**Kick-off memo: tracked underwater crawler for cleaning pools and reservoirs**

Contractors who clean drinking-water reservoirs and public pools want to stop draining them. They need a tethered, tracked crawler that brushes and vacuums the floor while an operator on the bank watches by camera. They repair their equipment in a small workshop with a lathe, a drill and hand tools. We plan 40 a year.

**Work**
- Depth 25 m, IP68, water up to 40 °C.
- Clean a strip at least 450 mm wide.
- Move at least 1,000 l/min at the open outlet. Customers own discharge hose of 76 mm bore.
- Travel at 0.3 m/s or more while dragging hose and tether with 200 N.
- Turn round in a clear width of 1.6 m.
- Cross joints and steps of 12 mm.
- The view must turn 150° to each side, and from 45° down to 60° up.

**Supply**
- The surface cabinet is a separate job. It gives 400 V three-phase, one 230 V three-phase inverter channel, and DC up to 48 V.
- Rated power on board: 2.7 kW.

**Handling**
- Pass a hatch of 700 x 900 mm, hung from one point.
- No more than 90 kg in air, without hose and tether.
- Worn brushes are changed on site with hand tools.

**Water quality**
- Everything that touches the water, lubricants included, must suit drinking water.

**Money**
- Parts and labour below €15,000 each; tooling below €20,000 in all.

Processes and suppliers are open.

**Design reasoning**

**1. Loads that set the sizes**
- At 25 m the water presses with 2.5 bar on every dry room.
- Hose and tether drag 200 N. I add 100 N for the brush: 300 N at the tracks.
- Hung from one point, the crawler loads its bail with 76 kg x 9.81 = 746 N.

**2. The pump rides on board, lying down**
- A pump on the bank can draw at most 10 m of head, less the bank's height, and needs a stiff, primed hose. A submerged pump is always primed.
- The pump is 298 mm long. Upright, it would stand over 320 mm above the floor before its outlet. Lying between the tracks, its body ends near 245 mm.
- A 2.3 kW two-pole motor turns a 110 mm open impeller at 3,000 rpm: tip speed π x 0.11 x 50 = 17.3 m/s. I estimate 1,250 l/min at the open outlet.
- The water leaves through a jacket round the motor and cools it. A double mechanical seal in food-grade oil keeps it out.
- The shaft is 420 stainless, since the rotor's flux crosses it. Non-magnetic 316 will not do.

**3. One drive motor steers through two clutches**
- Two motors would need two inverter channels, and unequal slip would pull the crawler off course. One cross shaft keeps both tracks in step.
- The motor cannot lie on the axle: the axle housings leave 84 mm between them, and the wound stator alone is 89 mm long. It stands ahead of the axle and drives through a 29:2 worm set.
- Torque needed: 300 N x 0.07 m = 21 N m. Available: 2.5 x 14.5 x 0.78 = 28 N m, or 400 N at the belts. Speed is 0.38 m/s.
- In a turn one clutch carries all 28 N m; it is rated for 40. The motor's peak would give 52, so the inverter must limit it. The released side springs into a brake, so the crawler swings about that track.
- With 400 N in each belt run, the 20 mm output shaft sees 800 N x 61 mm = 49 N m at its outer bearing, or 62 MPa in bending. Torque, fatigue and the notch at the bearing's step are still to be worked out.

**4. Tracks that keep grit and slack in hand**
- Each track is a bought T20 polyurethane belt with welded cleats, on toothed acetal wheels. A polyethylene rail backs the lower run.
- Two jack screws slide the whole drive unit within ±4 mm slots, so both tracks are tightened without a separate tensioner.
- Two lip seals run on a ceramic sleeve behind a sand guard.

**5. A brush that follows the floor**
- A brush fixed to the chassis would lose the floor at every change of slope. This one hangs on 150 mm arms that swing 15° down and 20° up from where they lie on a flat floor.
- It is 100 mm across and 500 mm long. A 100 W gear motor on the arms' pivot line drives it by a toothed belt, whose length does not change as the arms swing.
- The belt needs a 25 mm lane in the bristles; a fixed brush sweeps that lane.
- 5 N m gives 5 / 0.05 = 100 N at the bristle tips.

**6. A hood that clears steps**
- Rubber lips end 2 mm above the floor and fold at a step. The lowest rigid piece, the strainer, is at 15 mm.
- Its slots are 6 mm wide, against about 8.5 mm of water gap round the pump motor. They open about 9,000 mm², or 1.8 m/s at 1,000 l/min.

**7. Lamps and camera on one head**
- Fixed cameras would need several units and more cores. One head pans 170° each way and tilts from 60° down to 90° up.
- Lamps, camera and clamps weigh about 1.9 kg, 60 mm from the tilt axis: 1.1 N m. The self-locking gear motor gives 3 N m.

**8. Housings of aluminium, frame of stainless**
- Stainless housings would weigh nearly three times as much and endanger the 90 kg limit. Aluminium beside stainless corrodes, so five magnesium anodes are bolted to bare metal.
- A wide flat wall is the junction box lid, 8 mm thick over a 68 mm span: 0.75 x 0.25 x 68² / 8² = 14 MPa. The motor housing's 7 mm crown, 110 mm across with an opening in it, sees at most 2.5 x 0.25 x 55² / 7² = 39 MPa. Even as cast, A356 yields near 80 MPa.
- A 16 mm bail, taken as a simple beam, would see 746 x 256 / 4 = 48 N m, or 119 MPa. 316 yields near 205 MPa: a margin of 1.7, where lifting gear needs at least 2. The bail is therefore 20 mm thick: even with the ends of hose and tether, 83 x 9.81 x 256 / 4 = 52 N m gives 66 MPa, a margin of 3.1.

**9. Forty a year, without dies**
- The tooling limit rules out die casting and injection moulds. Nine housing shapes are sand-cast in A356 from patterns, with draft; most are machined only where they mate, and the pump case is turned all over.
- Frame pieces are laser-cut and folded 316 sheet, sawn tube or bent rod. Rollers, shafts and caps are turned.
- The junction box is milled from plate, which saves a pattern. The impeller is investment-cast for its curved vanes. The hollow belt guard is sintered from nylon powder.

**10. Cables and hose**
- Pump and control cables are gripped by an acetal clamp on the bail, so their pull bypasses the connectors. The drive cable has its own strain-relief gland.
- The junction box feeds clutches, brush, sonar and head. Only outside cables flex when the head turns.
- The hose tail has two beads for the 76 mm hose, with a 25 mm band behind each.

**Bought**
- Frameless motors, clutches, worm set, gear motors, bearings, seals, belts, brush segments, lamps, camera, sonar and wet-mate connectors.

**Assembly**
1. Weld bumper, brush frame and chassis with its hood; fit lips, strainer, apron and anodes.
2. Build the drive unit and test it with air. Build the pump from its motor outward.
3. Bolt in the drive unit; fit arms, brush motor, belt and brush.
4. Add pump and junction box, then bumper, tracks and head.
5. Finish the wiring, clamp the tether, fit the hose, test insulation.

**Service**
- Brush: slacken its motor bracket, lift off the belt, unscrew the guard and the shaft's two end screws, lever out two bushes and draw the brush from its forks.
- The pump's wear plate is shimmed, then replaced. Its oil is reached through a plug in the dome.

**Check against the brief**
- Depth and IP68: lip seals and glands are rated for 5 bar; complete unit to be tested.
- Water at 40 °C: to be tested, with both mains motors at full load.
- Strip: brushed 500 mm wide, with the belt lane swept only by the fixed brush. The hood is 434 mm wide and rubber wings lead the silt in from the brush's ends, so pick-up over 450 mm is to be tested.
- Flow: to be tested; a long hose will lower it.
- Speed: 0.38 m/s at motor rating; to be tested under drag.
- Drag: motor torque suffices; grip on slimy tiles to be tested. It takes a friction of 300 / 746 = 0.4 at full weight, more under water, and slime may give less. The weight in water must be worked out, and ballast or grippier cleats added if it falls short.
- Turning: to be tested; about 1.35 m if it swings about the middle of the braked track.
- Steps: 15 mm clearance; climbing to be tested.
- View: met, 170° each way; the camera sits 10° lower than the lamps and looks from 70° down to 80° up.
- Supply: met, with 400 V for the pump, one 230 V inverter channel for the drive and at most 48 V DC; 2,300 + 200 + 100 + 50 + 50 W = 2.7 kW rated. Motor losses come on top at the cabinet.
- Hatch: fits by size, 595 mm wide and about 780 mm long; the side-view diagonal from the brush to the tether's binding on the bail is about 850 mm. The bail stands at the tail, so the crawler hangs nose down and must be guided; to be tested. However it tilts, it is no longer than that diagonal, which the hatch's 900 mm lets through. Hanging from one point is missed until the bail's welds and the rear tube are worked out for a slanting pull.
- Mass: budget 76 kg, to be weighed. With the ends of hose and tether it may come near 83 kg.
- Brush change: hand tools suffice; time to be tested.
- Repair: missed for stators, rotors and brake rings. Rotors are shrunk onto their shafts and the others into housings warmed to 150 °C, which a lathe, a drill and hand tools can't do; the buyer must be asked whether an oven may be added.
- Drinking water: pump oil and gear grease are food-grade; aluminium, anodes, paint, rubber, plastics and the grease in seals and bearings still need certificates.
- Cost: parts, labour and tooling not costed; quotes must be held against both limits before release. Sand castings, laser-cut sheet and the single drive motor serve it.

**Trade-offs I accept**
- The brush leads the bumper by about 40 mm and meets a wall first.
- The drive rotor is overhung with a 0.4 mm air gap, so its shaft must stay thick and true. How far magnetic pull and worm load bend it has yet to be calculated.
- End screws pull pulley hubs and impeller against shoulders of about 30 mm². At 5 kN that is 165 MPa, so tightening torque must be limited.
- To empty the gear sump fully, the crawler is tipped nose down. A trestle in the workshop kit must carry its raised tail, as the drain is underneath; it isn't in the model yet.

**To do next**
Both hold up the release. The model that follows has no answer to the first yet.
1. Work out the bail's welds and the rear tube for a slanting pull.
2. Try the nose-down lift through a hatch of 700 x 900 mm, with the ends of hose and tether fitted.

design.py (build123d, millimetres) builds the pieces and their assembly, and ends with product, the parts list, where each made piece names the folder of its shop programs. Its other words: bodies: what moves as one, the first standing still; joins: how the copies of a body hold; joints: a tree, each at 0 in the pose drawn; stops: copies that meet at the end of a range; couples: gears, screws, belts and cables; rolls: how it runs on the floor; cables: drawn only; order: each copy with the way it comes from, and how far; show: about six seconds of the product at work; along: threaded on before the wire is fixed; yearly: how many are made in a year; spec: the ratings, loads, sizes and flows of such a product; drives: what moves each axis; harnesses: wires and cables with their ends, holds and runs, cut to length. Part 1 of 5:

FILE: design.py
"""Tracked reservoir-cleaning crawler. The brush is at -x, the robot's left side at -y."""

import math
from collections import Counter
from functools import cache

from build123d import *


# ---------------------------------------------------------------- sizes
SIDES = (-1, 1)  # left, right
PITCH = {3: 0.5, 4: 0.7, 5: 0.8, 6: 1, 8: 1.25, 10: 1.5}  # ISO coarse threads
CLEAR, LOOSE = {3: 3.4, 4: 4.5, 5: 5.5, 6: 6.6, 8: 9}, 7  # ISO 273 clearance holes: medium, and coarse for M6
SLIP, TIGHT, SHRUNK = 0.06, 0.01, 0.05  # a spigot under its bore; the grip of a bearing ring; that of a rotor stack
STATOR_GRIP, BRAKE_GRIP = 0.15, 0.1  # steel shrunk into aluminium, which is warmed to 150 C for it
SHEET, BEND_R = 3, 4
THIN_SHEET, THIN_BEND_R = 2, 2.5
EDGE_BREAK = 0.3  # on pieces that are too long for the tumbler
DRAFT, SPOT_FACE = 1.2, 1.6
CORD, GROOVE_DEPTH, GROOVE_WIDTH = 2.5, 2, 3.3  # O-rings are squeezed by a fifth
KEY, KEY_LENGTH, KEY_SUNK, KEY_ROOM = 6, 20, 3.5, 2.8  # DIN 6885 A
SHAFT_CLIP, SHAFT_CLIP_SLOT, BORE_CLIP, BORE_CLIP_SLOT = 1.2, 1.3, 1.75, 1.85  # DIN 471, DIN 472
SEAT_CLIP, SEAT_CLIP_SLOT, PIN_D = 1.5, 1.6, 4  # DIN 472 for a bore of 35, ISO 8752
SEAL_WIDTH = 7  # DIN 3760
END_WASHER, JOINT_WASHER, WASHER = (9, 28, 3), (5.3, 15, 2), (6.4, 12, 1.6)  # DIN 440 M8, DIN 7349 M5, ISO 7089 M6

# bumper
LENGTH, WIDTH = 735, 595
ROLLER_D, ROLLER_HIGH, ROLLER_BORE = 50, 20, 10.2
ROLLER_X, RAIL_Y = (LENGTH - ROLLER_D) / 2, (WIDTH - ROLLER_D) / 2
TUBE, REAR_TUBE, TUBE_WALL, TUBE_R = 25, 20, 2, 3
SPACER = (10, 7)
RAIL_TOP = 212
RAIL_Z, RAIL_UNDER = RAIL_TOP - TUBE / 2, RAIL_TOP - TUBE
FORK_X, FORK_GAP = 318, TUBE - 2 * THIN_SHEET
FRONT_TUBE_X, REAR_TUBE_X = -230, 324
FRONT_LEG_FOOT, FRONT_LEG_BOLTS = 135, (146, 168)
REAR_LEG_Y, REAR_LEG_FOOT, REAR_LEG_BOLTS = 168, 30, (45, 75)
HANDLE_D, HANDLE_WIDE, HANDLE_REACH, HANDLE_R, HANDLE_Z = 10, 94, 70, 35, 203
BAIL_D, BAIL_WIDE, BAIL_HIGH, BAIL_R, BAIL_Y = 20, 256, 104, 90, -59  # the robot is lifted by it
DECK_PAD, DECK_T, DECK_HALF, DECK_REAR, DECK_SCREWS = 6, 5, 95, -136, (-78, 78)
DECK_TOP = RAIL_TOP + DECK_PAD + DECK_T
SONAR_X, SONAR_STEM = -335, 16
SONAR_Z = HANDLE_Z + HANDLE_D / 2 + SHEET
FEELER_Y, FEELER_UP, FEELER_D, FEELER_LONG, FEELER_END, FEELER_SLEEVE = -172, 8, 8, 146, -216, (63, 70)
FEELER_BLOCK = (18, 14, 17)

# chassis
FLOOR_Z, FLOOR_FRONT, WALL_IN = 20, -170, 222
FLOOR_TOP, WALL_OUT = FLOOR_Z + SHEET, WALL_IN + SHEET
REAR_WALL_X, REAR_WALL_TOP = REAR_TUBE_X + REAR_TUBE / 2 + SHEET, 88
STANDOFF_D, STANDOFF, STANDOFF_STUD, STANDOFF_FLATS = 20, 57, 12, (17, 8)
CHEEK_T, IDLER_HOLE, IDLER_SHANK, IDLER_STUD = 5, 10.1, 6, 20
CHEEK_IN = WALL_IN - CHEEK_T
SUCTION_FRONT, SUCTION_TOP, ROOF_NOTCH, HOOD_SIDES = -282, 42, -226, (-200, 174)  # ahead of the notch the arms and the belt swing past the roof
LIP_T, LIP_FOOT, LIP_SCREW_Z, LIP_STRIP, SIDE_LIP_X, SIDE_LIP_LONG = 3, 2, 30, 14, -206.5, 58
REAR_LIP_SCREWS, SIDE_LIP_SCREWS = (-190, -95, 0, 95, 190), (-19, 19)
STRAINER_X, STRAINER_HALF, STRAINER_Z = (-262, -242, -182), 170, 15  # top and foot of its ramp, its rear
SLOT_WIDE, SLOT_PITCH, SLOTS = 6, 10, 32  # narrower than the gap of 8.5 round the pump's motor
APRON_X, APRON_KNEE, APRON_LEAN, APRON_SLANT, APRON_SCREWS = -284, 104, 22, 52, [(-272, y) for y in (-150, -75, 75, 150)]
ANODE, APRON_ANODES, FLOOR_ANODES = (30, 60, 15), (-168, 110), [(30, -130), (212, -100), (212, 100)]
JACK_X, JACK_Y, JACK_BLOCK, JACK_LONG, TENSION = 186, 214, 16, 45, 4  # the drive unit slides back to tighten the tracks

# tracks
AXLE_Z, IDLER_X, DRIVE_X = 86, -210, 260
TRACK_X, TRACK_SPAN = (IDLER_X + DRIVE_X) / 2, DRIVE_X - IDLER_X
TRACK_IN, TRACK_WIDE = 230, 50
TRACK_Y = TRACK_IN + TRACK_WIDE / 2
TRACK_PITCH, PULLEY_TEETH, WHEEL_D, BELT_BACK, BELT_TOOTH = 20, 22, 137.2, 3, 5  # DIN 7721 T20
GUIDE_WIDE, GUIDE_HIGH, IDLER_BORE = 13, 8, 23
BLOCKS, BLOCK_LONG = 36, 37
BLOCK_HIGH = AXLE_Z - WHEEL_D / 2 - BELT_BACK
RAIL_GROOVE, RAIL_GROOVE_DEEP = TRACK_Y - WALL_OUT - STANDOFF / 2, GUIDE_HIGH - BELT_TOOTH + 1
PLATE_Y, PLATE_HIGH = WALL_OUT + STANDOFF, 120
STRIP_Z, STRIP_LONG, STRIP_T, STRIP_SUNK, STRIP_SCREWS = 50, 336, 8, 4, (-150, -50, 50, 150)
WHEEL_RECESS, HUB_END, HUB_D, HUB_FLANGE, HUB_FLANGE_T, HUB_PCD, HUB_BORE = 266, 268, 32, 64, 10, 52, 18
SHOULDER_BREAK = 0.2  # on both edges where an end screw pulls a hub against its shaft's narrow shoulder

# drive unit, along the axle from its middle and up the worm from the axle
MODULE, WORM_STARTS, WHEEL_TEETH, WORM_PD, WORM_CENTRES, BACKLASH = 2.5, 2, 29, 26.5, 50, 0.16  # DIN 3976
WORM_LEAD, WORM_FLANK = math.pi * MODULE * WORM_STARTS, math.tan(math.radians(20))
WORM_HALF, WORM_BORE, WORM_HUB, WORM_PIN, WHEEL_RIM, WHEEL_FACE, WHEEL_HUB, WHEEL_BORE = 20, 15, -32, -26, 81, 20, 13, 22
GEAR_HALF, GEAR_BORE, GEAR_FLANGE, GEAR_PCD = 36, 84, 120, 110
CROSS_BEARING, SHIELD_FACE, COIL_AT, COIL_PCD, COIL_LEAD = 26, 42, 52, 60, 72
CROSS_KEY, CROSS_CLIP, CLUTCH_FACE, OUTPUT_CLIP, OUTPUT_KEY, HUB_KEY = 62, 80, 84, 90, 104, 246
OUTPUT_BEARINGS, OUTPUT_SEAL, AXLE_PCD, AXLE_FLANGE, AXLE_NECK, AXLE_BOSS = (128, 188), 203.5, 76, 90, 56, 62
SEAL_SLEEVE, SEAL_BORE, SAND_GUARD = (20, 25, 22), 35, 4
WORM_FOOT, WORM_BEARING, MOTOR_SEAT, MOTOR_SPIGOT, MOTOR_SQUARE, MOTOR_SCREWS, MOTOR_RING = -46, 54, 72, 122, 144, 116, 128
DRIVE_STACK, DRIVE_WINDING, DRIVE_WINDING_D, STATOR_D, DRIVE_GAP_D, DRIVE_ROTOR_BORE = (94, 149), 17, 108, 120, 78, 19
WINDING_GAP = 4  # of air between a mains winding and a machined wall
WINDING_WELL, WELL_FLOOR = (80, 112), DRIVE_STACK[0] - DRIVE_WINDING - WINDING_GAP  # in the gear housing, under the lower winding
WORM_SEATS = ((12 + TIGHT, WORM_FOOT, WORM_FOOT + 10), (WORM_BORE - TIGHT, WORM_FOOT + 10, WORM_HALF - 0.5), (20 + TIGHT, WORM_BEARING, DRIVE_STACK[0]),
              (DRIVE_ROTOR_BORE + SHRUNK, DRIVE_STACK[0], DRIVE_STACK[1] + 2))  # ground
MOTOR_D, MOTOR_TOP, FLANGE_T = 140, 184, 10
SLEEVE_AT, SLEEVE_BORE, SLEEVE_D, SLEEVE_SPIGOT, SLEEVE_GRIP = (42, -24), 28, 35, 16, 0.08
SLEEVE_RISE, SLEEVE_R, SLEEVE_LEAN, SLEEVE_RUN, SLEEVE_TURN = 42, 100, 19, 230, 135
GEAR_PLUG, CLUTCH_D, SHIELD_RINGS = 56, 76, (29.5, 45.2)
DRAIN_D, DRAIN_LONG, DRAIN_FACE, DRAIN_WAY = 20, 6, WORM_FOOT - 10, 36  # through the drain an anvil backs the foot bearing's inner ring while the worm shaft is pressed in
CLUTCH_HUB, COIL_PILOT, HUB_SPACER = 34, 42, (20.1, 28, 2)  # DIN 988
CLUTCH_GAP, CLUTCH_SHIM, ARMATURE_BACK, BRAKE_D, BRAKE_SEAT = 0.5, 0.5, 96, 80, 104  # the shim is chosen to set the gap
CROSS_SEATS = ((20 + TIGHT, 0.5 - CLUTCH_FACE, -CROSS_BEARING), (20 + TIGHT, CROSS_BEARING, CLUTCH_FACE - 0.5))  # ground
OUTPUT_SEATS = ((20 + TIGHT, CLUTCH_FACE + 2, OUTPUT_BEARINGS[0] + 12), (20 + TIGHT, OUTPUT_BEARINGS[1], OUTPUT_BEARINGS[1] + 12))  # ground
MOTOR_CROWN = ((111, DRIVE_STACK[1] + DRIVE_WINDING + WINDING_GAP), (110.5, MOTOR_TOP - 7, "R4"), (0, MOTOR_TOP - 7))  # the room over the upper winding, as cast
TERMINAL_SEAT, TERMINAL_BORE, TERMINAL_COVER, TERMINAL_PCD, TERMINAL_RING = MOTOR_TOP + 2, 40, (56, 4), 48, -5.2
TERMINAL_Z, TERMINAL_TURN, TERMINAL_BLOCK, TERMINAL_PITCH, MOTOR_EARTH = 161, -30, (16, 36, 12), 6, (-28, 16, 172)

# pump, along its axis (the product's x)
PUMP_Y, PUMP_Z, PUMP_D, PUMP_PCD, PUMP_SCREWS, PUMP_FLANGE, LUG_D = -20, 150, 160, 174, 8, 186, 14
INLET_END, DOME_FRONT, LUG_FACE, JACKET_FRONT, JACKET_REAR, CASE_REAR, COVER_FACE, COVER_REAR = -166, -140, -38, -24, 84, 92, 100, 132
INLET_D, INLET_BORE, ELBOW_R, ELBOW_WALL, ELBOW_CUFFS = 76, 66, 55, 5, (40, 22)
NECK_X = INLET_END - 1 - ELBOW_R
JACKET_BORE, JACKET_SEAT, DOME_SEAT, CASE_D, CASE_SEAT = 148, 152, 156, 130, 122
OUTLET_AT, OUTLET_OFF, OUTLET_TOP, TAIL_SUNK, TAIL_LONG, OUTLET_BORE = 30, 65, 90, 18, 90, 65
TAIL_COLLAR, TAIL_BEAD, TAIL_SEATS, BAND_WIDE = 3, 79, ((3, 32), (48, 32)), 25  # a band lies behind each bead
FOOT_OFF, FOOT_AT = 64, (-8, 68)
FOOT_DROP = PUMP_Z - FLOOR_TOP - STANDOFF
IMPELLER_D, VANES, IMPELLER_NOSE, SHROUD, IMPELLER_SEAT, IMPELLER_KEY = 110, 5, -131, (-113, -109), -106, -118.5
WEAR_CONE, VANE_GAP = ((INLET_BORE, -132), (114, -126)), 0.8
WEAR_BACK, WEAR_PCD, WEAR_SCREW_SEAT = -134.5, 94, -139.2
VANE_RADII, VANE_ANGLE = (23, 37, IMPELLER_D / 2 - 2.5), 36  # about 1250 l/min at the open outlet, 1.9 kW at most
SEAL_COVER, OIL_FRONT, OIL_REAR, OIL_BORE, OIL_PCD, SEAT_D, SEAT_T, OUTER_SEAT = -104, -96, -76, 84, 97, 35, 7, -94
OIL_PORT_AT, OIL_PORT_FACE, DOME_PORT_FACE, DOME_PAD = -82, 57.5, 77.5, 6
PUMP_BEARINGS, PUMP_STACK, PUMP_WINDING, PUMP_WINDING_D, PUMP_GAP_D, PUMP_ROTOR_BORE = (-64, 100), (-19, 71), 22, 104, 66, 25
PUMP_SEATS = ((20 + TIGHT, IMPELLER_SEAT, PUMP_BEARINGS[0] + 14), (17 + TIGHT, PUMP_BEARINGS[1], PUMP_BEARINGS[1] + 12))  # ground
COVER_PORTS, PORT_FACE, SOCKET_ANGLE, SOCKET_FACE, TEST_PLUG = 117, 15.2, 50, 78, (-62, 44)
OIL_RING, JACKET_RING, COVER_RING = OIL_FRONT + 3, JACKET_REAR - 7, CASE_REAR - 5.8
DOME_ROOM = ((146, -119, "R16"), (JACKET_BORE, JACKET_FRONT - 3.5))  # as cast: the wall thickens toward the gate
COVER_BORE = PUMP_WINDING_D + 2 * WINDING_GAP
COVER_ROOM = ((COVER_BORE, CASE_REAR + 3), (113, CASE_REAR + 4), (112, COVER_REAR - 7, "R5"), (56, COVER_REAR - 7, "R5"), (54, PUMP_BEARINGS[1] - 1))  # as cast
HOSE_BORE, HOSE_D, HOSE_CUFF, HOSE_R, HOSE_BEND, HOSE_RUN, RIB_PITCH = 76, 86, 88, 250, 23, 122, 11  # 3 inch hose
BAND_TURNS = (190, 60)

# brush
ARM_LONG, BRUSH_D, BRUSH_HALF, BRUSH_SHAFT_D, ARM_SWING = 150, 100, 250, 16, (-15, 20)
ARM_SLOPE = math.degrees(math.asin((AXLE_Z - BRUSH_D / 2) / ARM_LONG))
ARM_T, ARM_BEND_R, ARM_IN, ARM_OUT, ARM_CRANK, ARM_WIDE = 4, 5, 210, 256, 96, 40
BUSH_SEAT, BUSH_BOSS, BUSH_COLLAR, STOP_R, STOP_D, STOP_LONG, PIVOT_HEAD, PIVOT_FLATS = 22, 11, 40, 50, 10, 11, 26, 22
BRUSH_END = ARM_OUT + ARM_T + BUSH_BOSS + 0.5
BAR_X, BAR_WIDE, BAR_HALF, BAR_T, BAR_SCREWS, SHIELD_Z, SKIRT_T = -327, 30, 206, 10, (-160, -53, 53, 160), 102, 2
BELT_PITCH, BELT_TEETH, BELT_WIDE, BELT_PULLEY_D, BELT_Y = 5, 30, 15, 46.6, 190  # HTD 5M
BRUSH_SEGMENT, TUFT_ROWS, TUFTS = 47.5, 3, 20
TUFT_PITCH = BRUSH_SEGMENT / TUFT_ROWS
SEGMENTS_AT = [TUFT_PITCH - BRUSH_HALF + k * BRUSH_SEGMENT for k in range(9)] + [TUFT_PITCH + BRUSH_HALF - BRUSH_SEGMENT]  # the belt runs in the gap
BRUSH_PINS = [*SEGMENTS_AT, BELT_Y]
GUARD_R, GUARD_WALL, GUARD_HALF, GUARD_REAR, GUARD_NOSE, GUARD_SCREWS = 30, 2.5, 9, 92, -38, [(86, -7), (86, 7)]  # from the brush pulley's middle
LANE_BACK, LANE_REACH, LANE_SCREWS = (22, 28, 6), 40.5, (-5, 5)
WING_AT, WING_SWEEP, WING_T, WING_SCREWS = -85, 40, 4, [(4, -12), (21, -14)]
CAN_END, CAN_MOUTH, HEAD_FACE, CAN_D, CAN_BORE, CAN_FLANGE, CAN_PCD = 27, 162, 168, 66, 58, 86, 76
BRUSH_MOTOR_FACE, BRUSH_MOTOR_PCD, CAN_GLAND, CAN_FLAT = 150, 40, 40, 31
BRUSH_MOTOR_LONG, CAN_RING, HEAD_SUNK, BRUSH_CORE, PULLEY_GRUB = 100, 154, 7, 36, -14
BRACKET_SCREWS, BRACKET_SLIDE = [(-150, 190), (-120, 190)], (-1.5, 6)

# camera head; from LAMP_Z on, measured from the tilt axis
POST_X, POST_D, BARREL_D, BARREL_HALF, TILT_Z, HEAD_DIP = -176, 50, 56, 43, 320, 6
JOINT_GAP, CAP_FLANGE, CAP_LONG, JOINT_BORE, JOINT_SHAFT_D = 2, 4, 27, 42, 15
JOINT_BEARINGS, JOINT_GRUB, CAP_SCREW_AT, CAP_RING, JOINT_PCD, JOINT_MOTOR_LONG = (9, 20), 17, 9.5, 15.5, 35, 51
CAP_STEP, CAP_STEP_LONG = 43.5, 13  # the O-ring passes the screw holes untouched, and is squeezed on a cone behind them
TANG_D, TANG_FLATS, SMALL_CORD, SMALL_GROOVE = 11, 9, 2, (38.8, 2.7)
POST_FOOT = DECK_TOP + JOINT_GAP + CAP_FLANGE - TILT_Z
POST_SOCKET = (36, -33)
YOKE_Y = BARREL_HALF + CAP_FLANGE + JOINT_GAP
LAMP_Z, LAMP_Y, LAMP_D, LAMP_NECK, LAMP_FRONT, LAMP_TAIL = 55, 52, 66, 36, -64, 66
BOOT_D, BOOT_LONG, BOOT_BEND, BOOT_RISE = 12, 12, 45, 20  # the boot of each lamp's connector turns its lead in toward the camera's, clear of the deck at full tilt
CLAMP_FRONT, CLAMP_REAR, CLAMP_HALF, CLAMP_HIGH, CLAMP_GAP, CLAMP_SUNK = -20, 32, 86, 25, 0.5, 6
CLAMP_SCREWS = [(x, side * 78) for side in SIDES for x in (-10, 10)]
FOOT_SCREWS = [(-12, side * 24) for side in SIDES]
CAMERA_D, CAMERA_DIP, CAMERA_FOLD, CAMERA_CLIP, CAMERA_SCREW, CAMERA_TAIL = 35, 10, 1, 13, 27, 22

# junction box
BOX_X, BOX_Y, BOX_LONG, BOX_WIDE, BOX_HIGH, BOX_WALL, BOX_FLOOR, LID_T = -8, -164, 236, 96, 72, 14, 11, 8
BOX_Z = FLOOR_TOP + STANDOFF
BOX_FEET = [(x, y) for x in (-108, 108) for y in (-38, 38)]
LID_SCREWS = [(x, y) for y in (-43, 43) for x in (-105, -35, 35, 105)]
LID_RING_OUT, GLAND_Z, SIDE_GLANDS, BOX_EARTH = 3.3, 48, (-25, 25), (88, -18)
LID_SOCKET, LID_FACE, LID_WELL, LID_ROOM = (74, 33), 20, 93, (20, 22, 10.5)
BOARD_LONG, BOARD_WIDE, BOARD_T, BOARD_UP = 150, 62, 1.6, 8
BOARD_SCREWS = [(x, y) for x in (-70, 0, 70) for y in (-26, 26)]

# cables, their clips and their wet-mate connectors
TRUNK_D, LEAD_D, DRIVE_CABLE_D, PUMP_CABLE_D, CONTROL_CABLE_D, CLIP_BAND = 11, 6, 8, 10, 10, 2
SOCKET_THREAD, PLUG_LAP, PLUG_ELBOW, POWER_SOCKET_HIGH, BOX_SOCKET_HIGH, POST_SOCKET_HIGH = 8, 7, 11, 33, 14, 11
POWER_PLUG_SIZE, POST_PLUG_SIZE, TRUNK_PLUG_SIZE = (28, 60, 30), (22, 27, 18), (25, 66)  # across, long, tail
GLAND_GRIP, EARTH_RING, EARTH_BOSS = 14, 0.8, (-42, 0, 116)
EARTH_WASHER = (4.3, 8, 0.5)  # DIN 6798 A, bites into the housing under the earth ring
DECK_CLIP, DECK_CLIP_TURN, WALL_CLIP, FLOOR_CLIPS = (-146, -86), 135, (-105, 92), [(-120, -40), (160, -20)]

# tether, in the plane in which it leaves the bail
TETHER_TURN, TETHER_MOUTH, TETHER_R, TETHER_RISE, TETHER_RUN, TETHER_D, TETHER_BORE = -50, -60, 40, 76, 250, 30, 22
GRIP_LONG, GRIP_WIDE, GRIP_HIGH, GRIP_APART, GRIP_SQUEEZE, LUG_T, LUG_LONG = 28, 42, 14.5, 11, 0.3, 6, 78  # the cable clamp inside the binding
GRIP_SCREWS = [(x, side * 16) for x in (7, 21) for side in SIDES]
ROPE_D, ROPE_TURNS = 14, ((48, 8), (58, 18), (65, 29), (72, 40), (76, 52), (75, 64), (69, 75), (60, 86), (44, 94), (24, 100))  # across, along
STROP = (([335, -82, 432], [0, -1, -0.3]), ([329, -126, 396], [0, -0.7, -1]), ([324, -141, 328], [0, 0, -1]))
TETHER_LEAD, ROPE_DROP, FLOAT_D, FLOAT_LONG, FLOATS_AT = 1, 10, 66, 92, (46, 152)


# ---------------------------------------------------------------- sketches and features that many pieces share
ON = (Align.CENTER, Align.CENTER, Align.MIN)
UNDER = (Align.CENTER, Align.CENTER, Align.MAX)
FLIP = Rot(180, 0, 0)
SLOPE = math.tan(math.radians(DRAFT))


def polar(r, degrees):
    return r * math.cos(math.radians(degrees)), r * math.sin(math.radians(degrees))


def circle_of(d, count, start=0.0):
    return [polar(d / 2, start + 360 * k / count) for k in range(count)]


def up(z):
    return Pos(0, 0, z)


def facing(at, way, x_dir=None):
    """The place at a point whose z points that way."""
    return Plane(origin=at, z_dir=way, x_dir=x_dir).location


def outline(*corners, plane=Plane.XY):
    """A sketch through corners (u, v); "C1" or "R5" after a corner chamfers or rounds it."""
    with BuildSketch(plane) as sketch:
        Polygon(*[corner[:2] for corner in corners], align=None)
        for u, v, *edge in corners:
            if edge:
                (chamfer if edge[0][0] == "C" else fillet)(sketch.vertices().sort_by_distance((u, v, 0))[0], float(edge[0][1:]))
    return sketch.sketch


def half_section(*corners):
    """Half the section of a round piece, through corners (diameter, z)."""
    return outline(*[(d / 2, *rest) for d, *rest in corners], plane=Plane.XZ)


def groove(d, floor, start, width):
    """The corners of a groove in the diameter d."""
    return (d, start), (floor, start), (floor, start + width), (d, start + width)


def folded(points, t, r, plane):
    """The section of a sheet of thickness t that lies left of the line through points, bent with the inside radius r."""
    points = [Vector(*p) for p in points]
    ways = [(b - a).normalized() for a, b in zip(points, points[1:])]
    right, left = [], []
    for p, a, b in zip(points, ways[:1] + ways, ways + ways[-1:]):
        q, turn = p + Vector(0, 0, 1).cross(a + b) * (t / (1 + a.dot(b))), a.cross(b).Z
        radii = ((), ()) if abs(turn) < 1e-9 else ((f"R{r + t}",), (f"R{r}",))[:: 1 if turn > 0 else -1]
        right.append((p.X, p.Y, *radii[0]))
        left.append((q.X, q.Y, *radii[1]))
    return outline(*right, *left[::-1], plane=plane)


def deburred(sheet, t):
    """A cut sheet of thickness t with the edges of its outline, slots and openings broken on both sides."""
    sides = [face for face in sheet.faces() if all(abs(edge.length - t) > 1e-4 for edge in face.edges())]
    rims = Counter(edge for face in sides for edge in face.edges() if not (edge.is_closed and edge.radius < 10))
    return chamfer([edge for edge, count in rims.items() if count == 1], EDGE_BREAK)


def square_tube(size, plane):
    with BuildSketch(plane) as sketch:
        RectangleRounded(size, size, TUBE_R)
        RectangleRounded(size - 2 * TUBE_WALL, size - 2 * TUBE_WALL, TUBE_R - TUBE_WALL, mode=Mode.SUBTRACT)
    return sketch.sketch


def annulus(d, bore, plane=Plane.XY):
    with BuildSketch(plane) as sketch:
        Circle(d / 2)
        if bore:
            Circle(bore / 2, mode=Mode.SUBTRACT)
    return sketch.sketch


def two_flats(d, flats, plane=Plane.XY):
    with BuildSketch(plane) as sketch:
        Circle(d / 2)
        Rectangle(flats, d, mode=Mode.INTERSECT)
    return sketch.sketch


def hose_line(rise, r, angle, run):
    """Up z, then round a bend toward +x, then straight on."""
    with BuildLine(Plane.XZ) as line:
        Line((0, 0), (0, rise))
        bend = CenterArc((r, rise), r, 180, -angle)
        if run:
            Line(bend @ 1, bend @ 1 + (bend % 1) * run)
    return Wire(line.line.edges())


def past_bend(rise, r, angle):
    """The place on such a line at that angle of its bend."""
    return Pos(r, 0, rise) * Rot(0, angle, 0) * Pos(-r, 0, 0)


def drilled(d, depth):
    Cylinder(d / 2, depth, align=UNDER, mode=Mode.SUBTRACT)


def tapped(size, depth):
    """A blind thread, drilled three pitches deeper."""
    drilled(size, depth)
    drilled(round(size - PITCH[size], 1), depth + 3 * PITCH[size])


def countersunk(size, depth):
    """For an ISO 10642 head."""
    drilled(CLEAR[size], depth)
    Cone(0, 1.12 * size, 1.12 * size, align=UNDER, mode=Mode.SUBTRACT)


def key_place(d, z):
    return facing((d / 2 - KEY_SUNK, 0, z), (1, 0, 0), (0, 0, 1))


def key_seat(d, z):
    with BuildSketch(Plane(key_place(d, z))) as sketch:
        SlotOverall(KEY_LENGTH, KEY)
    return sketch.sketch


def keyway(d):
    return outline((0, -KEY / 2), (d / 2 + KEY_ROOM, -KEY / 2), (d / 2 + KEY_ROOM, KEY / 2), (0, KEY / 2))


def across(side, x, z):
    """On an axis across the robot: z runs outward on that side."""
    return Pos(x, 0, z) * Rot(-90 * side, 0, 0)


def on_loop(s, span, r, out=0.0):
    """The point s along a belt round two wheels of radius r, moved outward by out, and the angle of its normal."""
    half = span + math.pi * r
    way, s = (1 if s % (2 * half) < half else -1), s % half
    angle = -90 + math.degrees(max(s - span, 0) / r)
    u, v = polar(r + out, angle)
    return way * (min(s, span) - span / 2 + u), way * v, angle + 90 * (1 - way)


def toothed_loop(span, pitch, teeth, wheel_d, back, tooth):
    """The side of a toothed belt round two like pulleys; tooth: its widths at root and tip, and its height."""
    r, (root, tip, high) = teeth * pitch / (2 * math.pi), tooth
    flanks = ((-root / 2, 0), (-tip / 2, high), (tip / 2, high), (root / 2, 0))
    with BuildSketch() as sketch:
        SlotCenterToCenter(span, wheel_d + 2 * back)
        SlotCenterToCenter(span, wheel_d, mode=Mode.SUBTRACT)
        rows = [[on_loop(k * pitch + u, span, r, wheel_d / 2 - r - (h or -0.2))[:2] for u, h in flanks[::-1]] for k in range(round(2 * span / pitch) + teeth)]
        add([Face(Wire.make_polygon(row)) for row in rows])
    return sketch.sketch


# ---------------------------------------------------------------- chassis and suction box
def ear_holes():
    """For the idler's axle and the arm's stop."""
    with BuildSketch() as sketch, Locations((IDLER_X, AXLE_Z)):
        Circle(IDLER_HOLE / 2)
        with Locations(polar(-STOP_R, ARM_SLOPE)):
            Circle(CLEAR[5] / 2)
    return sketch.sketch


def chassis_as_cut():
    with BuildPart() as part:
        extrude(folded([(-WALL_OUT, RAIL_UNDER), (-WALL_OUT, FLOOR_Z), (WALL_OUT, FLOOR_Z), (WALL_OUT, RAIL_UNDER)], SHEET, BEND_R, Plane.YZ), LENGTH / 2, both=True)
        notch, ear, end = 10 + TENSION, RAIL_UNDER - 7, REAR_TUBE_X - 4
        side = outline((FLOOR_FRONT, 0), (end, 0), (end, 126, "R20"), (DRIVE_X + notch, 126, "R3"), (DRIVE_X + notch, AXLE_Z - notch, "R10"), (DRIVE_X - notch, AXLE_Z - notch, "R10"),
                       (DRIVE_X - notch, 126, "R3"), (215, 126, "R10"), (195, 110, "R10"), (-160, 110, "R20"), (FRONT_TUBE_X + 15, ear, "R8"), (FRONT_TUBE_X - 12, ear, "R5"),
                       (FRONT_TUBE_X - 12, 130, "R15"), (-274, 105, "R20"), (-274, 55, "R20"), (-245, 34, "R20"), (FLOOR_FRONT, 34, "R3"), plane=Plane.XZ)
        extrude(side, WIDTH / 2, both=True, mode=Mode.INTERSECT)
        extrude(folded([(end, FLOOR_Z), (REAR_WALL_X, FLOOR_Z), (REAR_WALL_X, REAR_WALL_TOP)], SHEET, BEND_R, Plane.XZ), REAR_LEG_Y + 17, both=True)
        fillet(part.edges().filter_by(Axis.X).filter_by_position(Axis.X, REAR_TUBE_X + 10, LENGTH).group_by(Axis.Z)[-1], 8)
        with BuildSketch(Plane.XZ):
            with Locations([(TRACK_X + x, STRIP_Z) for x in STRIP_SCREWS] + [(FRONT_TUBE_X, z) for z in FRONT_LEG_BOLTS]):
                Circle(LOOSE / 2)
            add(ear_holes())
            with Locations((DRIVE_X, AXLE_Z)), Locations(circle_of(AXLE_PCD, 4, 45)):
                SlotCenterToCenter(2 * TENSION, CLEAR[6])
        extrude(amount=WIDTH / 2, both=True, mode=Mode.SUBTRACT)
        with Locations([facing((REAR_WALL_X, side * REAR_LEG_Y, z), (1, 0, 0)) for side in SIDES for z in REAR_LEG_BOLTS]):
            drilled(LOOSE, SHEET)
        with Locations(facing((REAR_WALL_X, 0, REAR_WALL_TOP), (1, 0, 0))):
            drilled(24, SHEET)  # way to the gear's filling plug
        with Locations(CLIP_SCREWS[2]):
            drilled(CLEAR[5], SHEET)
        with Locations(up(FLOOR_TOP)):
            with Locations(FLOOR_STANDOFFS + FLOOR_ANODES):
                drilled(LOOSE, SHEET)
            with Locations(FLOOR_SCREWS):
                drilled(CLEAR[5], SHEET)
            with Locations((-50, 140), (40, 140), (130, 140), (DRIVE_X, 150), (DRIVE_X, -150)):
                drilled(50, SHEET)  # drains
            with Locations((DRIVE_X - WORM_CENTRES, 0)):
                drilled(DRAIN_WAY, SHEET)  # way to the gear's drain plug
    return part.part


def make_chassis():
    return deburred(chassis_as_cut(), SHEET)


def make_idler_cheek():
    """Pinned through the axle's hole and welded inside the chassis' ear, it carries the idler and is the suction box's side wall."""
    rear = FLOOR_FRONT + 20
    with BuildPart() as part:
        extrude(outline((FLOOR_FRONT, FLOOR_Z), (FLOOR_FRONT, 38, "R3"), (rear, 38, "R8"), (rear, 106, "R5"), (-162, 106, "R8"), (-180, 128, "R10"), (-238, 128, "R10"), (-270, 103, "R16"),
                        (-270, 54, "R16"), (-248, FLOOR_Z, "R15")), CHEEK_T / 2, both=True)
        extrude(ear_holes(), CHEEK_T, both=True, mode=Mode.SUBTRACT)
        with Locations([(SIDE_LIP_X + x, LIP_SCREW_Z) for x in SIDE_LIP_SCREWS]):
            Hole(5 / 2)
    return part.part


def make_suction_box():
    """Roof and rear wall of a hood that is open toward the brush; welded between the cheeks, it ties the idlers' ears together."""
    left, right = HOOD_SIDES
    with BuildPart() as part:
        extrude(folded([(FLOOR_FRONT, FLOOR_Z), (FLOOR_FRONT, SUCTION_TOP), (SUCTION_FRONT, SUCTION_TOP)], THIN_SHEET, THIN_BEND_R, Plane.XZ), CHEEK_IN, both=True)
        plan = outline((0, -WALL_IN), (0, WALL_IN), (ROOF_NOTCH, WALL_IN), (ROOF_NOTCH, right, "R3"), (SUCTION_FRONT, right, "R3"), (SUCTION_FRONT, left, "R3"), (ROOF_NOTCH, left, "R3"), (ROOF_NOTCH, -WALL_IN))
        extrude(plan, 2 * SUCTION_TOP, mode=Mode.INTERSECT)
        with Locations(up(SUCTION_TOP)):
            with Locations((NECK_X, PUMP_Y)):
                drilled(INLET_D - 2 * TUBE_WALL, THIN_SHEET)
            with Locations(APRON_SCREWS):
                drilled(CLEAR[5], THIN_SHEET)
        with Locations(REAR_LIP), Locations([(x, 0) for x in REAR_LIP_SCREWS]):
            drilled(CLEAR[5], THIN_SHEET)
    return part.part


def strainer_as_cut():
    """A slotted tray under the neck: it keeps stones from the pump and spreads the suction across the hood. Its ramp lies inside the tracks' curve."""
    (top, foot, rear), roof, inset = STRAINER_X, SUCTION_TOP - THIN_SHEET, THIN_SHEET + THIN_BEND_R + 1
    ramp = Vector(top, 0, roof - THIN_SHEET), Vector(foot, 0, STRAINER_Z)
    down = ramp[1] - ramp[0]
    with BuildPart() as part:
        lengthwise = [(SUCTION_FRONT, roof - THIN_SHEET), (top, roof - THIN_SHEET), (foot, STRAINER_Z), (rear, STRAINER_Z), (rear, roof)]
        extrude(folded(lengthwise, THIN_SHEET, THIN_BEND_R, Plane.XZ), STRAINER_HALF - inset, both=True)
        crosswise = [(-STRAINER_HALF, roof), (-STRAINER_HALF, STRAINER_Z), (STRAINER_HALF, STRAINER_Z), (STRAINER_HALF, roof)]
        extrude(folded(crosswise, THIN_SHEET, THIN_BEND_R, Plane.YZ.offset((foot + rear) / 2)), (rear - foot) / 2 - inset, both=True)
        for side in SIDES:
            wall = Plane.XZ.offset(side * (STRAINER_HALF - THIN_SHEET / 2))
            extrude(outline((rear, STRAINER_Z + inset), (rear, roof), (top, roof), (foot - 4, STRAINER_Z + inset), plane=wall), THIN_SHEET / 2, both=True)
        with BuildSketch(Plane(((foot + rear) / 2 - 1, 0, STRAINER_Z))), GridLocations(22, SLOT_PITCH, 2, SLOTS):
            SlotOverall(18, SLOT_WIDE)
        extrude(amount=THIN_SHEET, mode=Mode.SUBTRACT)
        with BuildSketch(Plane(ramp[0] + down / 2, down, down.cross(Vector(0, 1, 0)))), GridLocations(0, SLOT_PITCH, 1, SLOTS):
            SlotOverall(15, SLOT_WIDE)
        extrude(amount=THIN_SHEET + 1, both=True, mode=Mode.SUBTRACT)
        with Locations(APRON_SCREWS):
            Hole(CLEAR[5] / 2)
    return part.part


def make_strainer():
    return deburred(strainer_as_cut(), THIN_SHEET)


def lip(long, screws, t=LIP_T, drop=LIP_SCREW_Z - LIP_FOOT):
    """A rubber lip that closes the hood down to the floor and folds away at a step, or the strip that clamps it."""
    with BuildPart() as part:
        with BuildSketch(), Locations((0, LIP_STRIP / 2)):
            RectangleRounded(long, drop + LIP_STRIP / 2, 2, align=(Align.CENTER, Align.MAX))
        extrude(amount=t)
        with Locations([(x, 0) for x in screws]):
            Hole(CLEAR[5] / 2)
    return part.part


def make_rear_lip():
    return lip(2 * CHEEK_IN - 2, REAR_LIP_SCREWS)


def make_side_lip():
    return lip(SIDE_LIP_LONG, SIDE_LIP_SCREWS)


def make_rear_lip_strip():
    return lip(2 * CHEEK_IN - 6, REAR_LIP_SCREWS, THIN_SHEET, LIP_STRIP / 2)


def make_side_lip_strip():
    return lip(SIDE_LIP_LONG, SIDE_LIP_SCREWS, THIN_SHEET, LIP_STRIP / 2)


def make_suction_neck():
    with BuildPart() as part:
        extrude(annulus(INLET_D, INLET_D - 2 * TUBE_WALL), 45)
    return part.part


def apron_as_cut():
    (left, right), (rise, back) = HOOD_SIDES, polar(APRON_SLANT, APRON_LEAN)
    with BuildPart() as part:
        side = [(APRON_X + back, APRON_KNEE + rise), (APRON_X, APRON_KNEE), (APRON_X, SUCTION_TOP), (APRON_X + 20, SUCTION_TOP)]
        extrude(folded(side, THIN_SHEET, THIN_BEND_R, Plane.XZ.offset(-(left + right) / 2)), (right - left) / 2, both=True)
        with Locations(up(SUCTION_TOP + THIN_SHEET)), Locations(APRON_SCREWS):
            drilled(CLEAR[5], THIN_SHEET)
        with Locations([place * up(1) for place, _ in ANODE_SEATS[:len(APRON_ANODES)]]):
            drilled(CLEAR[6], THIN_SHEET + 2)
    return part.part


def make_apron():
    return deburred(apron_as_cut(), THIN_SHEET)


def make_anode():
    """It wastes away in place of the aluminium housings, which are bolted metal to metal to the stainless frame."""
    with BuildPart() as part:
        with BuildSketch():
            RectangleRounded(*ANODE[:2], 6)
        extrude(amount=ANODE[2], taper=8)
        Hole(CLEAR[6] / 2)
    return part.part


def make_jack_block():
    with BuildPart() as part:
        Box(JACK_BLOCK + 9, JACK_BLOCK, 12)
        Hole(6 / 2)
    return part.part


def make_standoff():
    with BuildPart() as part:
        revolve(half_section((0, -STANDOFF_STUD), (6, -STANDOFF_STUD, "C0.8"), *groove(6, 4.6, -2, 2)[:3], (STANDOFF_D, 0, "C0.5"), (STANDOFF_D, STANDOFF, "C0.5"), (0, STANDOFF)), Axis.Z)
        with Locations(up(STANDOFF)):
            tapped(6, 16)
            with GridLocations(STANDOFF_FLATS[0] + 10, 0, 2, 1):
                Box(10, STANDOFF_D, STANDOFF_FLATS[1], align=UNDER, mode=Mode.SUBTRACT)
    return part.part


# ---------------------------------------------------------------- bumper
def make_side_rail():
    with BuildPart() as part:
        extrude(square_tube(TUBE, Plane.YZ), FORK_X, both=True)
    return part.part


def make_roller_cheek():
    """Two of them are welded flush on each end of a rail, which is too long to be forked on the mill."""
    h, back = TUBE / 2, FORK_X - ROLLER_X
    with BuildPart() as part:
        extrude(outline((back, -h), (h, -h, "R12"), (h, h, "R12"), (back, h)), THIN_SHEET)
        Hole(CLEAR[6] / 2)
    return part.part


def make_front_tube():
    with BuildPart() as part:
        extrude(square_tube(TUBE, Plane.YZ), RAIL_Y - TUBE / 2, both=True)
        with Locations([(x, 0) for x in DECK_SCREWS]):
            Hole(LOOSE / 2)  # drains, and room for the deck screws' tips
    return part.part


def make_rear_tube():
    with BuildPart() as part:
        extrude(square_tube(REAR_TUBE, Plane.YZ), RAIL_Y + TUBE / 2, both=True)
        chamfer(part.faces().filter_by(Axis.X).edges(), EDGE_BREAK)
    return part.part


def leg(size, foot, top, bolts):
    with BuildPart() as part:
        extrude(square_tube(size, Plane.XY), top - foot)
        with Locations([facing((0, 0, z - foot), (1, 0, 0)) for z in bolts]):
            Hole(LOOSE / 2)
        with Locations([facing((-size / 2, 0, z - foot), (-1, 0, 0)) for z in bolts]):
            drilled(SPACER[0] + 0.5, size / 2)  # the spacers go in here
    return part.part


def make_front_leg():
    return leg(TUBE, FRONT_LEG_FOOT, RAIL_UNDER, FRONT_LEG_BOLTS)


def make_rear_leg():
    return leg(REAR_TUBE, REAR_LEG_FOOT, RAIL_TOP, REAR_LEG_BOLTS)


def leg_spacer(size):
    """It passes through the leg's inner wall, so that the bolt clamps solid metal."""
    with BuildPart() as part:
        extrude(annulus(*SPACER), size - TUBE_WALL)
    return part.part


def make_front_spacer():
    return leg_spacer(TUBE)


def make_rear_spacer():
    return leg_spacer(REAR_TUBE)


def make_gusset():
    with BuildPart() as part:
        extrude(outline((6, 18, "R2"), (-80, 18, "R2"), (-80, 0, "R6"), (-10, -34, "R6"), (6, -34, "R2")), SHEET / 2, both=True)
    return part.part


def hoop(d, wide, high, r):
    """A rod bent to a U that stands on z = 0."""
    with BuildPart() as part:
        with BuildLine(Plane.YZ) as path:
            FilletPolyline((-wide / 2, 0), (-wide / 2, high), (wide / 2, high), (wide / 2, 0), radius=r)
        sweep(annulus(d, 0, Plane((0, -wide / 2, 0))), path.line)
    return part.part


def make_handle():
    return hoop(HANDLE_D, HANDLE_WIDE, HANDLE_REACH, HANDLE_R)


def make_bail():
    return hoop(BAIL_D, BAIL_WIDE, BAIL_HIGH, BAIL_R)


def make_sonar_plate():
    with BuildPart() as part:
        extrude(outline((-18, -18, "R17"), (34, -18, "R3"), (34, 18, "R3"), (-18, 18, "R17")), SHEET)
        Hole(SONAR_STEM / 2 + 0.25)
    return part.part


def make_deck_pad():
    with BuildPart() as part:
        with BuildSketch():
            RectangleRounded(TUBE - 2 * TUBE_R, 2 * DECK_HALF - 6, 3)
        extrude(amount=DECK_PAD)
        with Locations([(0, y) for y in DECK_SCREWS]):
            Hole(6 / 2)
    return part.part


def make_camera_deck():
    front, rear = FRONT_TUBE_X - TUBE / 2 - POST_X, DECK_REAR - POST_X
    with BuildPart() as part:
        extrude(outline((front, -DECK_HALF, "R4"), (rear, -DECK_HALF, "R8"), (rear, DECK_HALF, "R8"), (front, DECK_HALF, "R4")), DECK_T)
        extrude(two_flats(TANG_D + 0.2, TANG_FLATS + 0.1), DECK_T, mode=Mode.SUBTRACT)
        with Locations([(FRONT_TUBE_X - POST_X, y, DECK_T) for y in DECK_SCREWS]):
            countersunk(6, DECK_T)
        with Locations((DECK_CLIP[0] - POST_X, DECK_CLIP[1])), Locations(polar(clip_reach(TRUNK_D), DECK_CLIP_TURN)):
            Hole(5 / 2)
    return part.part


def make_corner_roller():
    with BuildPart() as part:
        h = ROLLER_HIGH / 2
        revolve(half_section((ROLLER_BORE, -h), (ROLLER_D, -h, "R5"), (ROLLER_D, h, "R5"), (ROLLER_BORE, h)), Axis.Z)
    return part.part


def make_roller_sleeve():
    with BuildPart() as part:
        h, d = FORK_GAP / 2, ROLLER_BORE - 0.2
        revolve(half_section((CLEAR[6], -h), (d, -h, "C0.3"), (d, h, "C0.3"), (CLEAR[6], h)), Axis.Z)
    return part.part


def make_feeler_block():
    with BuildPart() as part:
        Box(*FEELER_BLOCK, align=ON)
        with Locations(facing((0, 0, FEELER_UP), (1, 0, 0))):
            Hole(FEELER_D / 2 + 0.05)
        with Locations(up(FEELER_BLOCK[2])):
            drilled(5, FEELER_BLOCK[2] - FEELER_UP)
    return part.part


def make_feeler_rod():
    with BuildPart() as part:
        revolve(half_section((0, 0), (FEELER_D, 0, "C1"), (FEELER_D, FEELER_LONG, "R3"), (0, FEELER_LONG)), Axis.Z)
    return part.part


def make_feeler_sleeve():
    with BuildPart() as part:
        extrude(annulus(12, FEELER_D - 0.5), FEELER_SLEEVE[1])
    return part.part


# ---------------------------------------------------------------- tracks
def side_plate_as_cut():
    with BuildPart() as part:
        with BuildSketch():
            SlotCenterToCenter(TRACK_SPAN, PLATE_HIGH)
        extrude(amount=SHEET)
        with Locations([(x, STRIP_Z - AXLE_Z) for x in STRIP_SCREWS]):
            Hole(LOOSE / 2)
    return part.part


def make_side_plate():
    return deburred(side_plate_as_cut(), SHEET)


def make_rubbing_strip():
    with BuildPart() as part:
        with BuildSketch():
            RectangleRounded(STRIP_LONG, 18, 2)
        extrude(amount=STRIP_T)
        chamfer(part.edges().group_by(Axis.Z)[-1], 1)
        for wide, depth in ((CLEAR[6], STRIP_T), (WASHER[1] + 0.6, STRIP_SUNK)):
            with BuildSketch(Plane.XY.offset(STRIP_T)):
                with Locations([(x, 0) for x in STRIP_SCREWS[1:-1]]):
                    Circle(wide / 2)
                with Locations((STRIP_SCREWS[0], 0), (STRIP_SCREWS[-1], 0)):
                    SlotCenterToCenter(2, wide)  # room to grow with heat
            extrude(amount=-depth, mode=Mode.SUBTRACT)
    return part.part


def make_slide_rail():
    """It hangs on the four standoffs, and over a bump it bears on the teeth of the lower run."""
    sole, half = AXLE_Z - WHEEL_D / 2 + BELT_TOOTH + 0.2 - STRIP_Z, STRIP_LONG / 2 - 2
    with BuildPart() as part:
        extrude(outline((-half, sole, "R12"), (half, sole, "R12"), (half, 16, "R12"), (-half, 16, "R12")), STANDOFF / 2 - 0.5, both=True)
        with Locations((0, sole, RAIL_GROOVE)):
            Box(2 * half, 2 * RAIL_GROOVE_DEEP, GUIDE_WIDE + 1, mode=Mode.SUBTRACT)
        with BuildSketch():
            with Locations((STRIP_SCREWS[1], 0)):
                Circle(STANDOFF_D / 2 + 0.1)
            with Locations([(x, 0) for x in STRIP_SCREWS if x != STRIP_SCREWS[1]]):
                SlotCenterToCenter(2, STANDOFF_D + 0.4)  # room to grow with heat
        extrude(amount=STANDOFF, both=True, mode=Mode.SUBTRACT)
    return part.part


def track_wheel(bore, *inner_side):
    """Pulley and idler share the toothed rim, its guide groove and the outer recess; z runs from the inner side."""
    wide, recess = GUIDE_WIDE + 1, WHEEL_RECESS - TRACK_IN
    with BuildPart() as part:
        revolve(half_section(*inner_side, (WHEEL_D, 0, "C1"), *groove(WHEEL_D, WHEEL_D - 2 * GUIDE_HIGH - 1, (TRACK_WIDE - wide) / 2, wide), (WHEEL_D, TRACK_WIDE, "C1"),
                             (100, TRACK_WIDE, "C1"), (100, recess, "R2"), (bore, recess, "C0.5")), Axis.Z)
        gap = outline((1, -7), (1, 7), (-5.4, 4, "R3.2"), (-5.4, -4, "R3.2"))  # T20 tooth space
        with BuildSketch(), PolarLocations(WHEEL_D / 2, PULLEY_TEETH):
            add(gap)
        extrude(amount=TRACK_WIDE, mode=Mode.SUBTRACT)
    return part.part


def make_drive_pulley():
    with BuildPart() as part:
        add(track_wheel(HUB_D, (HUB_D, HUB_FLANGE_T, "C1"), (HUB_FLANGE + 1, HUB_FLANGE_T), (HUB_FLANGE + 1, 0)))
        with Locations(circle_of(HUB_PCD, 4, 45)):
            Hole(CLEAR[6] / 2)
        with Locations(circle_of(AXLE_PCD, 4, 45)):
            Hole(CLEAR[6] / 2)  # a key passes to the axle screws, to tighten the track
    return part.part


def make_pulley_hub():
    long = HUB_END - TRACK_IN
    with BuildPart() as part:
        revolve(half_section((HUB_BORE, 0, f"C{SHOULDER_BREAK}"), (HUB_FLANGE, 0, "C0.5"), (HUB_FLANGE, HUB_FLANGE_T, "C0.5"), (HUB_D - 0.1, HUB_FLANGE_T), (HUB_D - 0.1, long, "C1"), (HUB_BORE, long)), Axis.Z)
        extrude(keyway(HUB_BORE), long, mode=Mode.SUBTRACT)
        with Locations(circle_of(HUB_PCD, 4, 45)):
            Hole(6 / 2)
    return part.part


def make_idler():
    return track_wheel(IDLER_BORE, (IDLER_BORE, 0, "C0.5"))


def make_idler_axle():
    """The plain shank of its stud sits in wall and cheek, and takes the track's pull."""
    collar, end = TRACK_IN - WALL_OUT - 1.7, HUB_END - WALL_OUT
    with BuildPart() as part:
        revolve(half_section((0, -IDLER_STUD), (10, -IDLER_STUD, "C1.2"), *groove(10, 7.8, -IDLER_SHANK - 3, 3), (10, 0), (32, 0, "C0.5"), (32, collar, "C0.5"), (20 - SLIP, collar),
                             (20 - SLIP, end, "C1"), (0, end)), Axis.Z)
        with Locations(up(end)):
            tapped(8, 16)
    return part.part


def make_track_belt():
    with BuildPart() as part:
        extrude(toothed_loop(TRACK_SPAN, TRACK_PITCH, PULLEY_TEETH, WHEEL_D, BELT_BACK, (10.15, 6.5, BELT_TOOTH)), TRACK_WIDE / 2, both=True)
        with BuildSketch():
            SlotCenterToCenter(TRACK_SPAN, WHEEL_D + BELT_BACK)
            SlotCenterToCenter(TRACK_SPAN, WHEEL_D - 2 * GUIDE_HIGH, mode=Mode.SUBTRACT)
        extrude(amount=GUIDE_WIDE / 2, both=True)
    return part.part

def make_tread_block():
    """A polyurethane cleat. The belt's maker welds it on along a strip across its middle, so that the belt bends under it."""
    with BuildPart() as part:
        h = BLOCK_LONG / 2
        extrude(outline((-h, 0), (h, 0), (h - 1.5, BLOCK_HIGH, "R4"), (1.5 - h, BLOCK_HIGH, "R4"), plane=Plane.XZ), TRACK_WIDE / 2, both=True)
        ends = part.faces().filter_by(Axis.Y).edges()
        fillet(ends.filter_by_position(Axis.Z, 1, BLOCK_HIGH + 1), 1.5)
    return part.part


# ---------------------------------------------------------------- drive unit
def gear_housing_body(stock=0.0):
    """The casting's outside, parted at y = 0, with stock on its machined faces."""
    half, under = MOTOR_SQUARE / 2, MOTOR_SEAT - FLANGE_T
    with BuildPart() as part:
        with BuildSketch(Plane.XZ) as barrel:
            Circle(GEAR_BORE / 2 + 8)
            with PolarLocations(GEAR_PCD / 2 - 5, 4, 45):
                SlotCenterToCenter(10, 14)
            fillet(barrel.vertices().filter_by(lambda v: abs(math.hypot(v.X, v.Y) - GEAR_BORE / 2 - 8) < 0.01), 3)
        extrude(amount=GEAR_HALF + stock, both=True, taper=DRAFT)
        with Locations((-WORM_CENTRES, 0)):
            boss = (0, DRAIN_FACE - stock), (DRAIN_D + 7, DRAIN_FACE - stock), (DRAIN_D + 7, DRAIN_FACE + 2, "R1.5")
            add(solid_of(*boss, (56, WORM_FOOT - 7, "R14"), (56, under + 2), (0, under + 2)), rotation=(0, 0, 180))
        fillet(part.edges(Select.NEW), 3)
        extrude(outline((-WORM_CENTRES, 44), (15, 44), (15, under + 2), (-WORM_CENTRES, under + 2), plane=Plane.XZ), 5, both=True, taper=DRAFT)
        with Locations(facing((GEAR_PLUG + stock, 0, 0), (1, 0, 0))):
            Cylinder(10, 12, align=UNDER)
        fillet(part.edges(Select.NEW), 2)
        with BuildPart():
            corners = [(side * x, side * y, *edge) for side in SIDES for x, y, *edge in ((half, -half, "R16"), (half * (1 + SLOPE), 0), (half, half, "R16"))]
            extrude(outline(*corners, plane=Plane((-WORM_CENTRES, 0, under - 2))), FLANGE_T + 2 + 2 * stock)
            wedge = outline((-half - 1, under), (0, under - half * SLOPE), (half + 1, under), (half + 1, under - 3), (-half - 1, under - 3), plane=Plane.YZ)
            extrude(wedge, MOTOR_SQUARE, both=True, mode=Mode.SUBTRACT)
    return part.part


def make_gear_housing():
    top = MOTOR_SEAT + 3
    with BuildPart() as part:
        add(gear_housing_body())
        with Locations((-WORM_CENTRES, 0, 0)):
            add(solid_of((0, MOTOR_SEAT), (MOTOR_SPIGOT - SLIP, MOTOR_SEAT), (MOTOR_SPIGOT - SLIP, top, "C0.5"), (0, top)))
            add(solid_of(*groove(MOTOR_RING - 0.8, MOTOR_RING - 0.8 + 2 * GROOVE_WIDTH, MOTOR_SEAT - GROOVE_DEPTH, GROOVE_DEPTH)), mode=Mode.SUBTRACT)
            add(solid_of(*groove(*WINDING_WELL, WELL_FLOOR, top - WELL_FLOOR)), mode=Mode.SUBTRACT)
            add(solid_of((0, WORM_FOOT - 2), (24, WORM_FOOT - 2), (24, WORM_FOOT - 0.5), (32, WORM_FOOT - 0.5), (32, WORM_FOOT + 12), (40, WORM_FOOT + 12), (40, WORM_BEARING), (47, WORM_BEARING),
                         *groove(47, 49.5, WORM_BEARING + 14, BORE_CLIP_SLOT), (47, top - 0.5), (48, top), (0, top)), mode=Mode.SUBTRACT)
        with Locations([across(side, 0, 0) for side in SIDES]):
            add(solid_of((0, 0), (GEAR_BORE, 0), (GEAR_BORE, GEAR_HALF - 1), (GEAR_BORE + 2, GEAR_HALF), (0, GEAR_HALF)), mode=Mode.SUBTRACT)
            with Locations(up(GEAR_HALF)), Locations(circle_of(GEAR_PCD, 4, 45)):
                tapped(5, 11)
        with Locations((-WORM_CENTRES, 0, MOTOR_SEAT)), GridLocations(MOTOR_SCREWS, MOTOR_SCREWS, 2, 2):
            drilled(6, FLANGE_T + 2)
        with Locations(facing((GEAR_PLUG, 0, 0), (1, 0, 0))):
            drilled(10, 16)  # filling and test port, M10 x 1
        with Locations(GEAR_DRAIN):
            drilled(DRAIN_D, WORM_FOOT - DRAIN_FACE)  # drain, M20 x 1.5
    return part.part


def solid_of(*corners):
    with BuildPart() as part:
        revolve(half_section(*corners), Axis.Z)
    return part.part


def motor_housing_body(stock=0.0):
    shoulder, boss = MOTOR_SEAT + FLANGE_T, TERMINAL_COVER[0] + 1
    with BuildPart() as part:
        with BuildSketch(Plane.XY.offset(MOTOR_SEAT - stock)):
            RectangleRounded(MOTOR_SQUARE + 3, MOTOR_SQUARE + 3, 18)
        extrude(amount=FLANGE_T + stock, taper=DRAFT)
        crown = MOTOR_D - 2 * SLOPE * (MOTOR_TOP - shoulder)
        revolve(half_section((0, shoulder), (MOTOR_D, shoulder), (crown, MOTOR_TOP, "R3"), (boss + 1, MOTOR_TOP), (boss - stock / 2, TERMINAL_SEAT + stock), (0, TERMINAL_SEAT + stock)), Axis.Z)
        fillet(part.edges().filter_by(GeomType.CIRCLE).filter_by(lambda e: abs(e.radius - MOTOR_D / 2) < 0.01), 3)
        with Locations((*SLEEVE_AT, MOTOR_TOP)):
            Cone(SLEEVE_BORE / 2 + SLOPE * SLEEVE_SPIGOT, SLEEVE_BORE / 2 - SLOPE * stock, SLEEVE_SPIGOT + stock, align=ON)  # the cable hose stretches over the taper
    return part.part


def make_motor_housing():
    room, ceiling = DRIVE_WINDING_D + 2 * WINDING_GAP, MOTOR_CROWN[-1][1]
    with BuildPart() as part:
        add(motor_housing_body())
        revolve(half_section((0, MOTOR_SEAT), (MOTOR_SPIGOT + 1, MOTOR_SEAT), (MOTOR_SPIGOT, MOTOR_SEAT + 0.5), (MOTOR_SPIGOT, DRIVE_STACK[0] - 4), (STATOR_D - STATOR_GRIP, DRIVE_STACK[0] - 1),
                             (STATOR_D - STATOR_GRIP, DRIVE_STACK[1]), (room, DRIVE_STACK[1]), (room, MOTOR_CROWN[0][1]), *MOTOR_CROWN[:-1], (TERMINAL_BORE, ceiling),
                             (TERMINAL_BORE, TERMINAL_SEAT - 1), (TERMINAL_BORE + 2, TERMINAL_SEAT), (0, TERMINAL_SEAT)), Axis.Z, mode=Mode.SUBTRACT)
        add(earth_boss(MOTOR_EARTH, ceiling))
        with Locations(up(TERMINAL_SEAT)), Locations(TERMINAL_SCREWS):
            tapped(3, 5)
        with Locations(up(MOTOR_SEAT + FLANGE_T)), GridLocations(MOTOR_SCREWS, MOTOR_SCREWS, 2, 2):
            drilled(CLEAR[6], FLANGE_T)
            drilled(12, SPOT_FACE)
        with Locations((*SLEEVE_AT, MOTOR_TOP + SLEEVE_SPIGOT)):
            drilled(16, 11)  # gland, M16 x 1.5
            drilled(14.5, SLEEVE_SPIGOT + 12)
        with Locations(Pos(MOTOR_EARTH) * FLIP):
            tapped(4, 6)  # earth
    return part.part


def make_terminal_cover():
    """Under it the drive cable is screwed to the stator's terminals."""
    (wide, t), d = TERMINAL_COVER, TERMINAL_BORE - SLIP
    with BuildPart() as part:
        revolve(half_section((0, -7.5), (d, -7.5, "C0.8"), *groove(d, TERMINAL_BORE - 1.6 * SMALL_CORD, TERMINAL_RING, SMALL_GROOVE[1]), (d, 0), (wide, 0), (wide, t, "C0.5"), (0, t)), Axis.Z)
        with Locations(up(t)), Locations(TERMINAL_SCREWS):
            countersunk(3, t)
    return part.part


def worm_blank(stock=0.0):
    """Thick right down to the worm, as it carries the rotor overhung."""
    foot, bore, seat, stack = [d + 2 * stock for d, *_ in WORM_SEATS]
    return solid_of((0, WORM_FOOT), (foot, WORM_FOOT, "C0.8"), (foot, WORM_FOOT + 10), (bore, WORM_FOOT + 10, "C0.3"), (bore, WORM_HALF, "R0.5"), (26, WORM_HALF, "C0.5"),
                    (26, WORM_BEARING, "C0.5"), (seat, WORM_BEARING), *groove(seat, 19, WORM_BEARING + 14, SHAFT_CLIP_SLOT),
                    (seat, DRIVE_STACK[0]), (stack, DRIVE_STACK[0]), (stack, DRIVE_STACK[1] + 2, "C1"), (0, DRIVE_STACK[1] + 2))


def make_worm_shaft():
    with BuildPart() as part:
        add(worm_blank())
        with Locations(WORM_PIN_PLACE):
            Hole(PIN_D / 2)
    return part.part


def half_thread(r):
    """Half the thickness of the worm's thread at that radius."""
    return math.pi * MODULE / 4 - (r - WORM_PD / 2) * WORM_FLANK
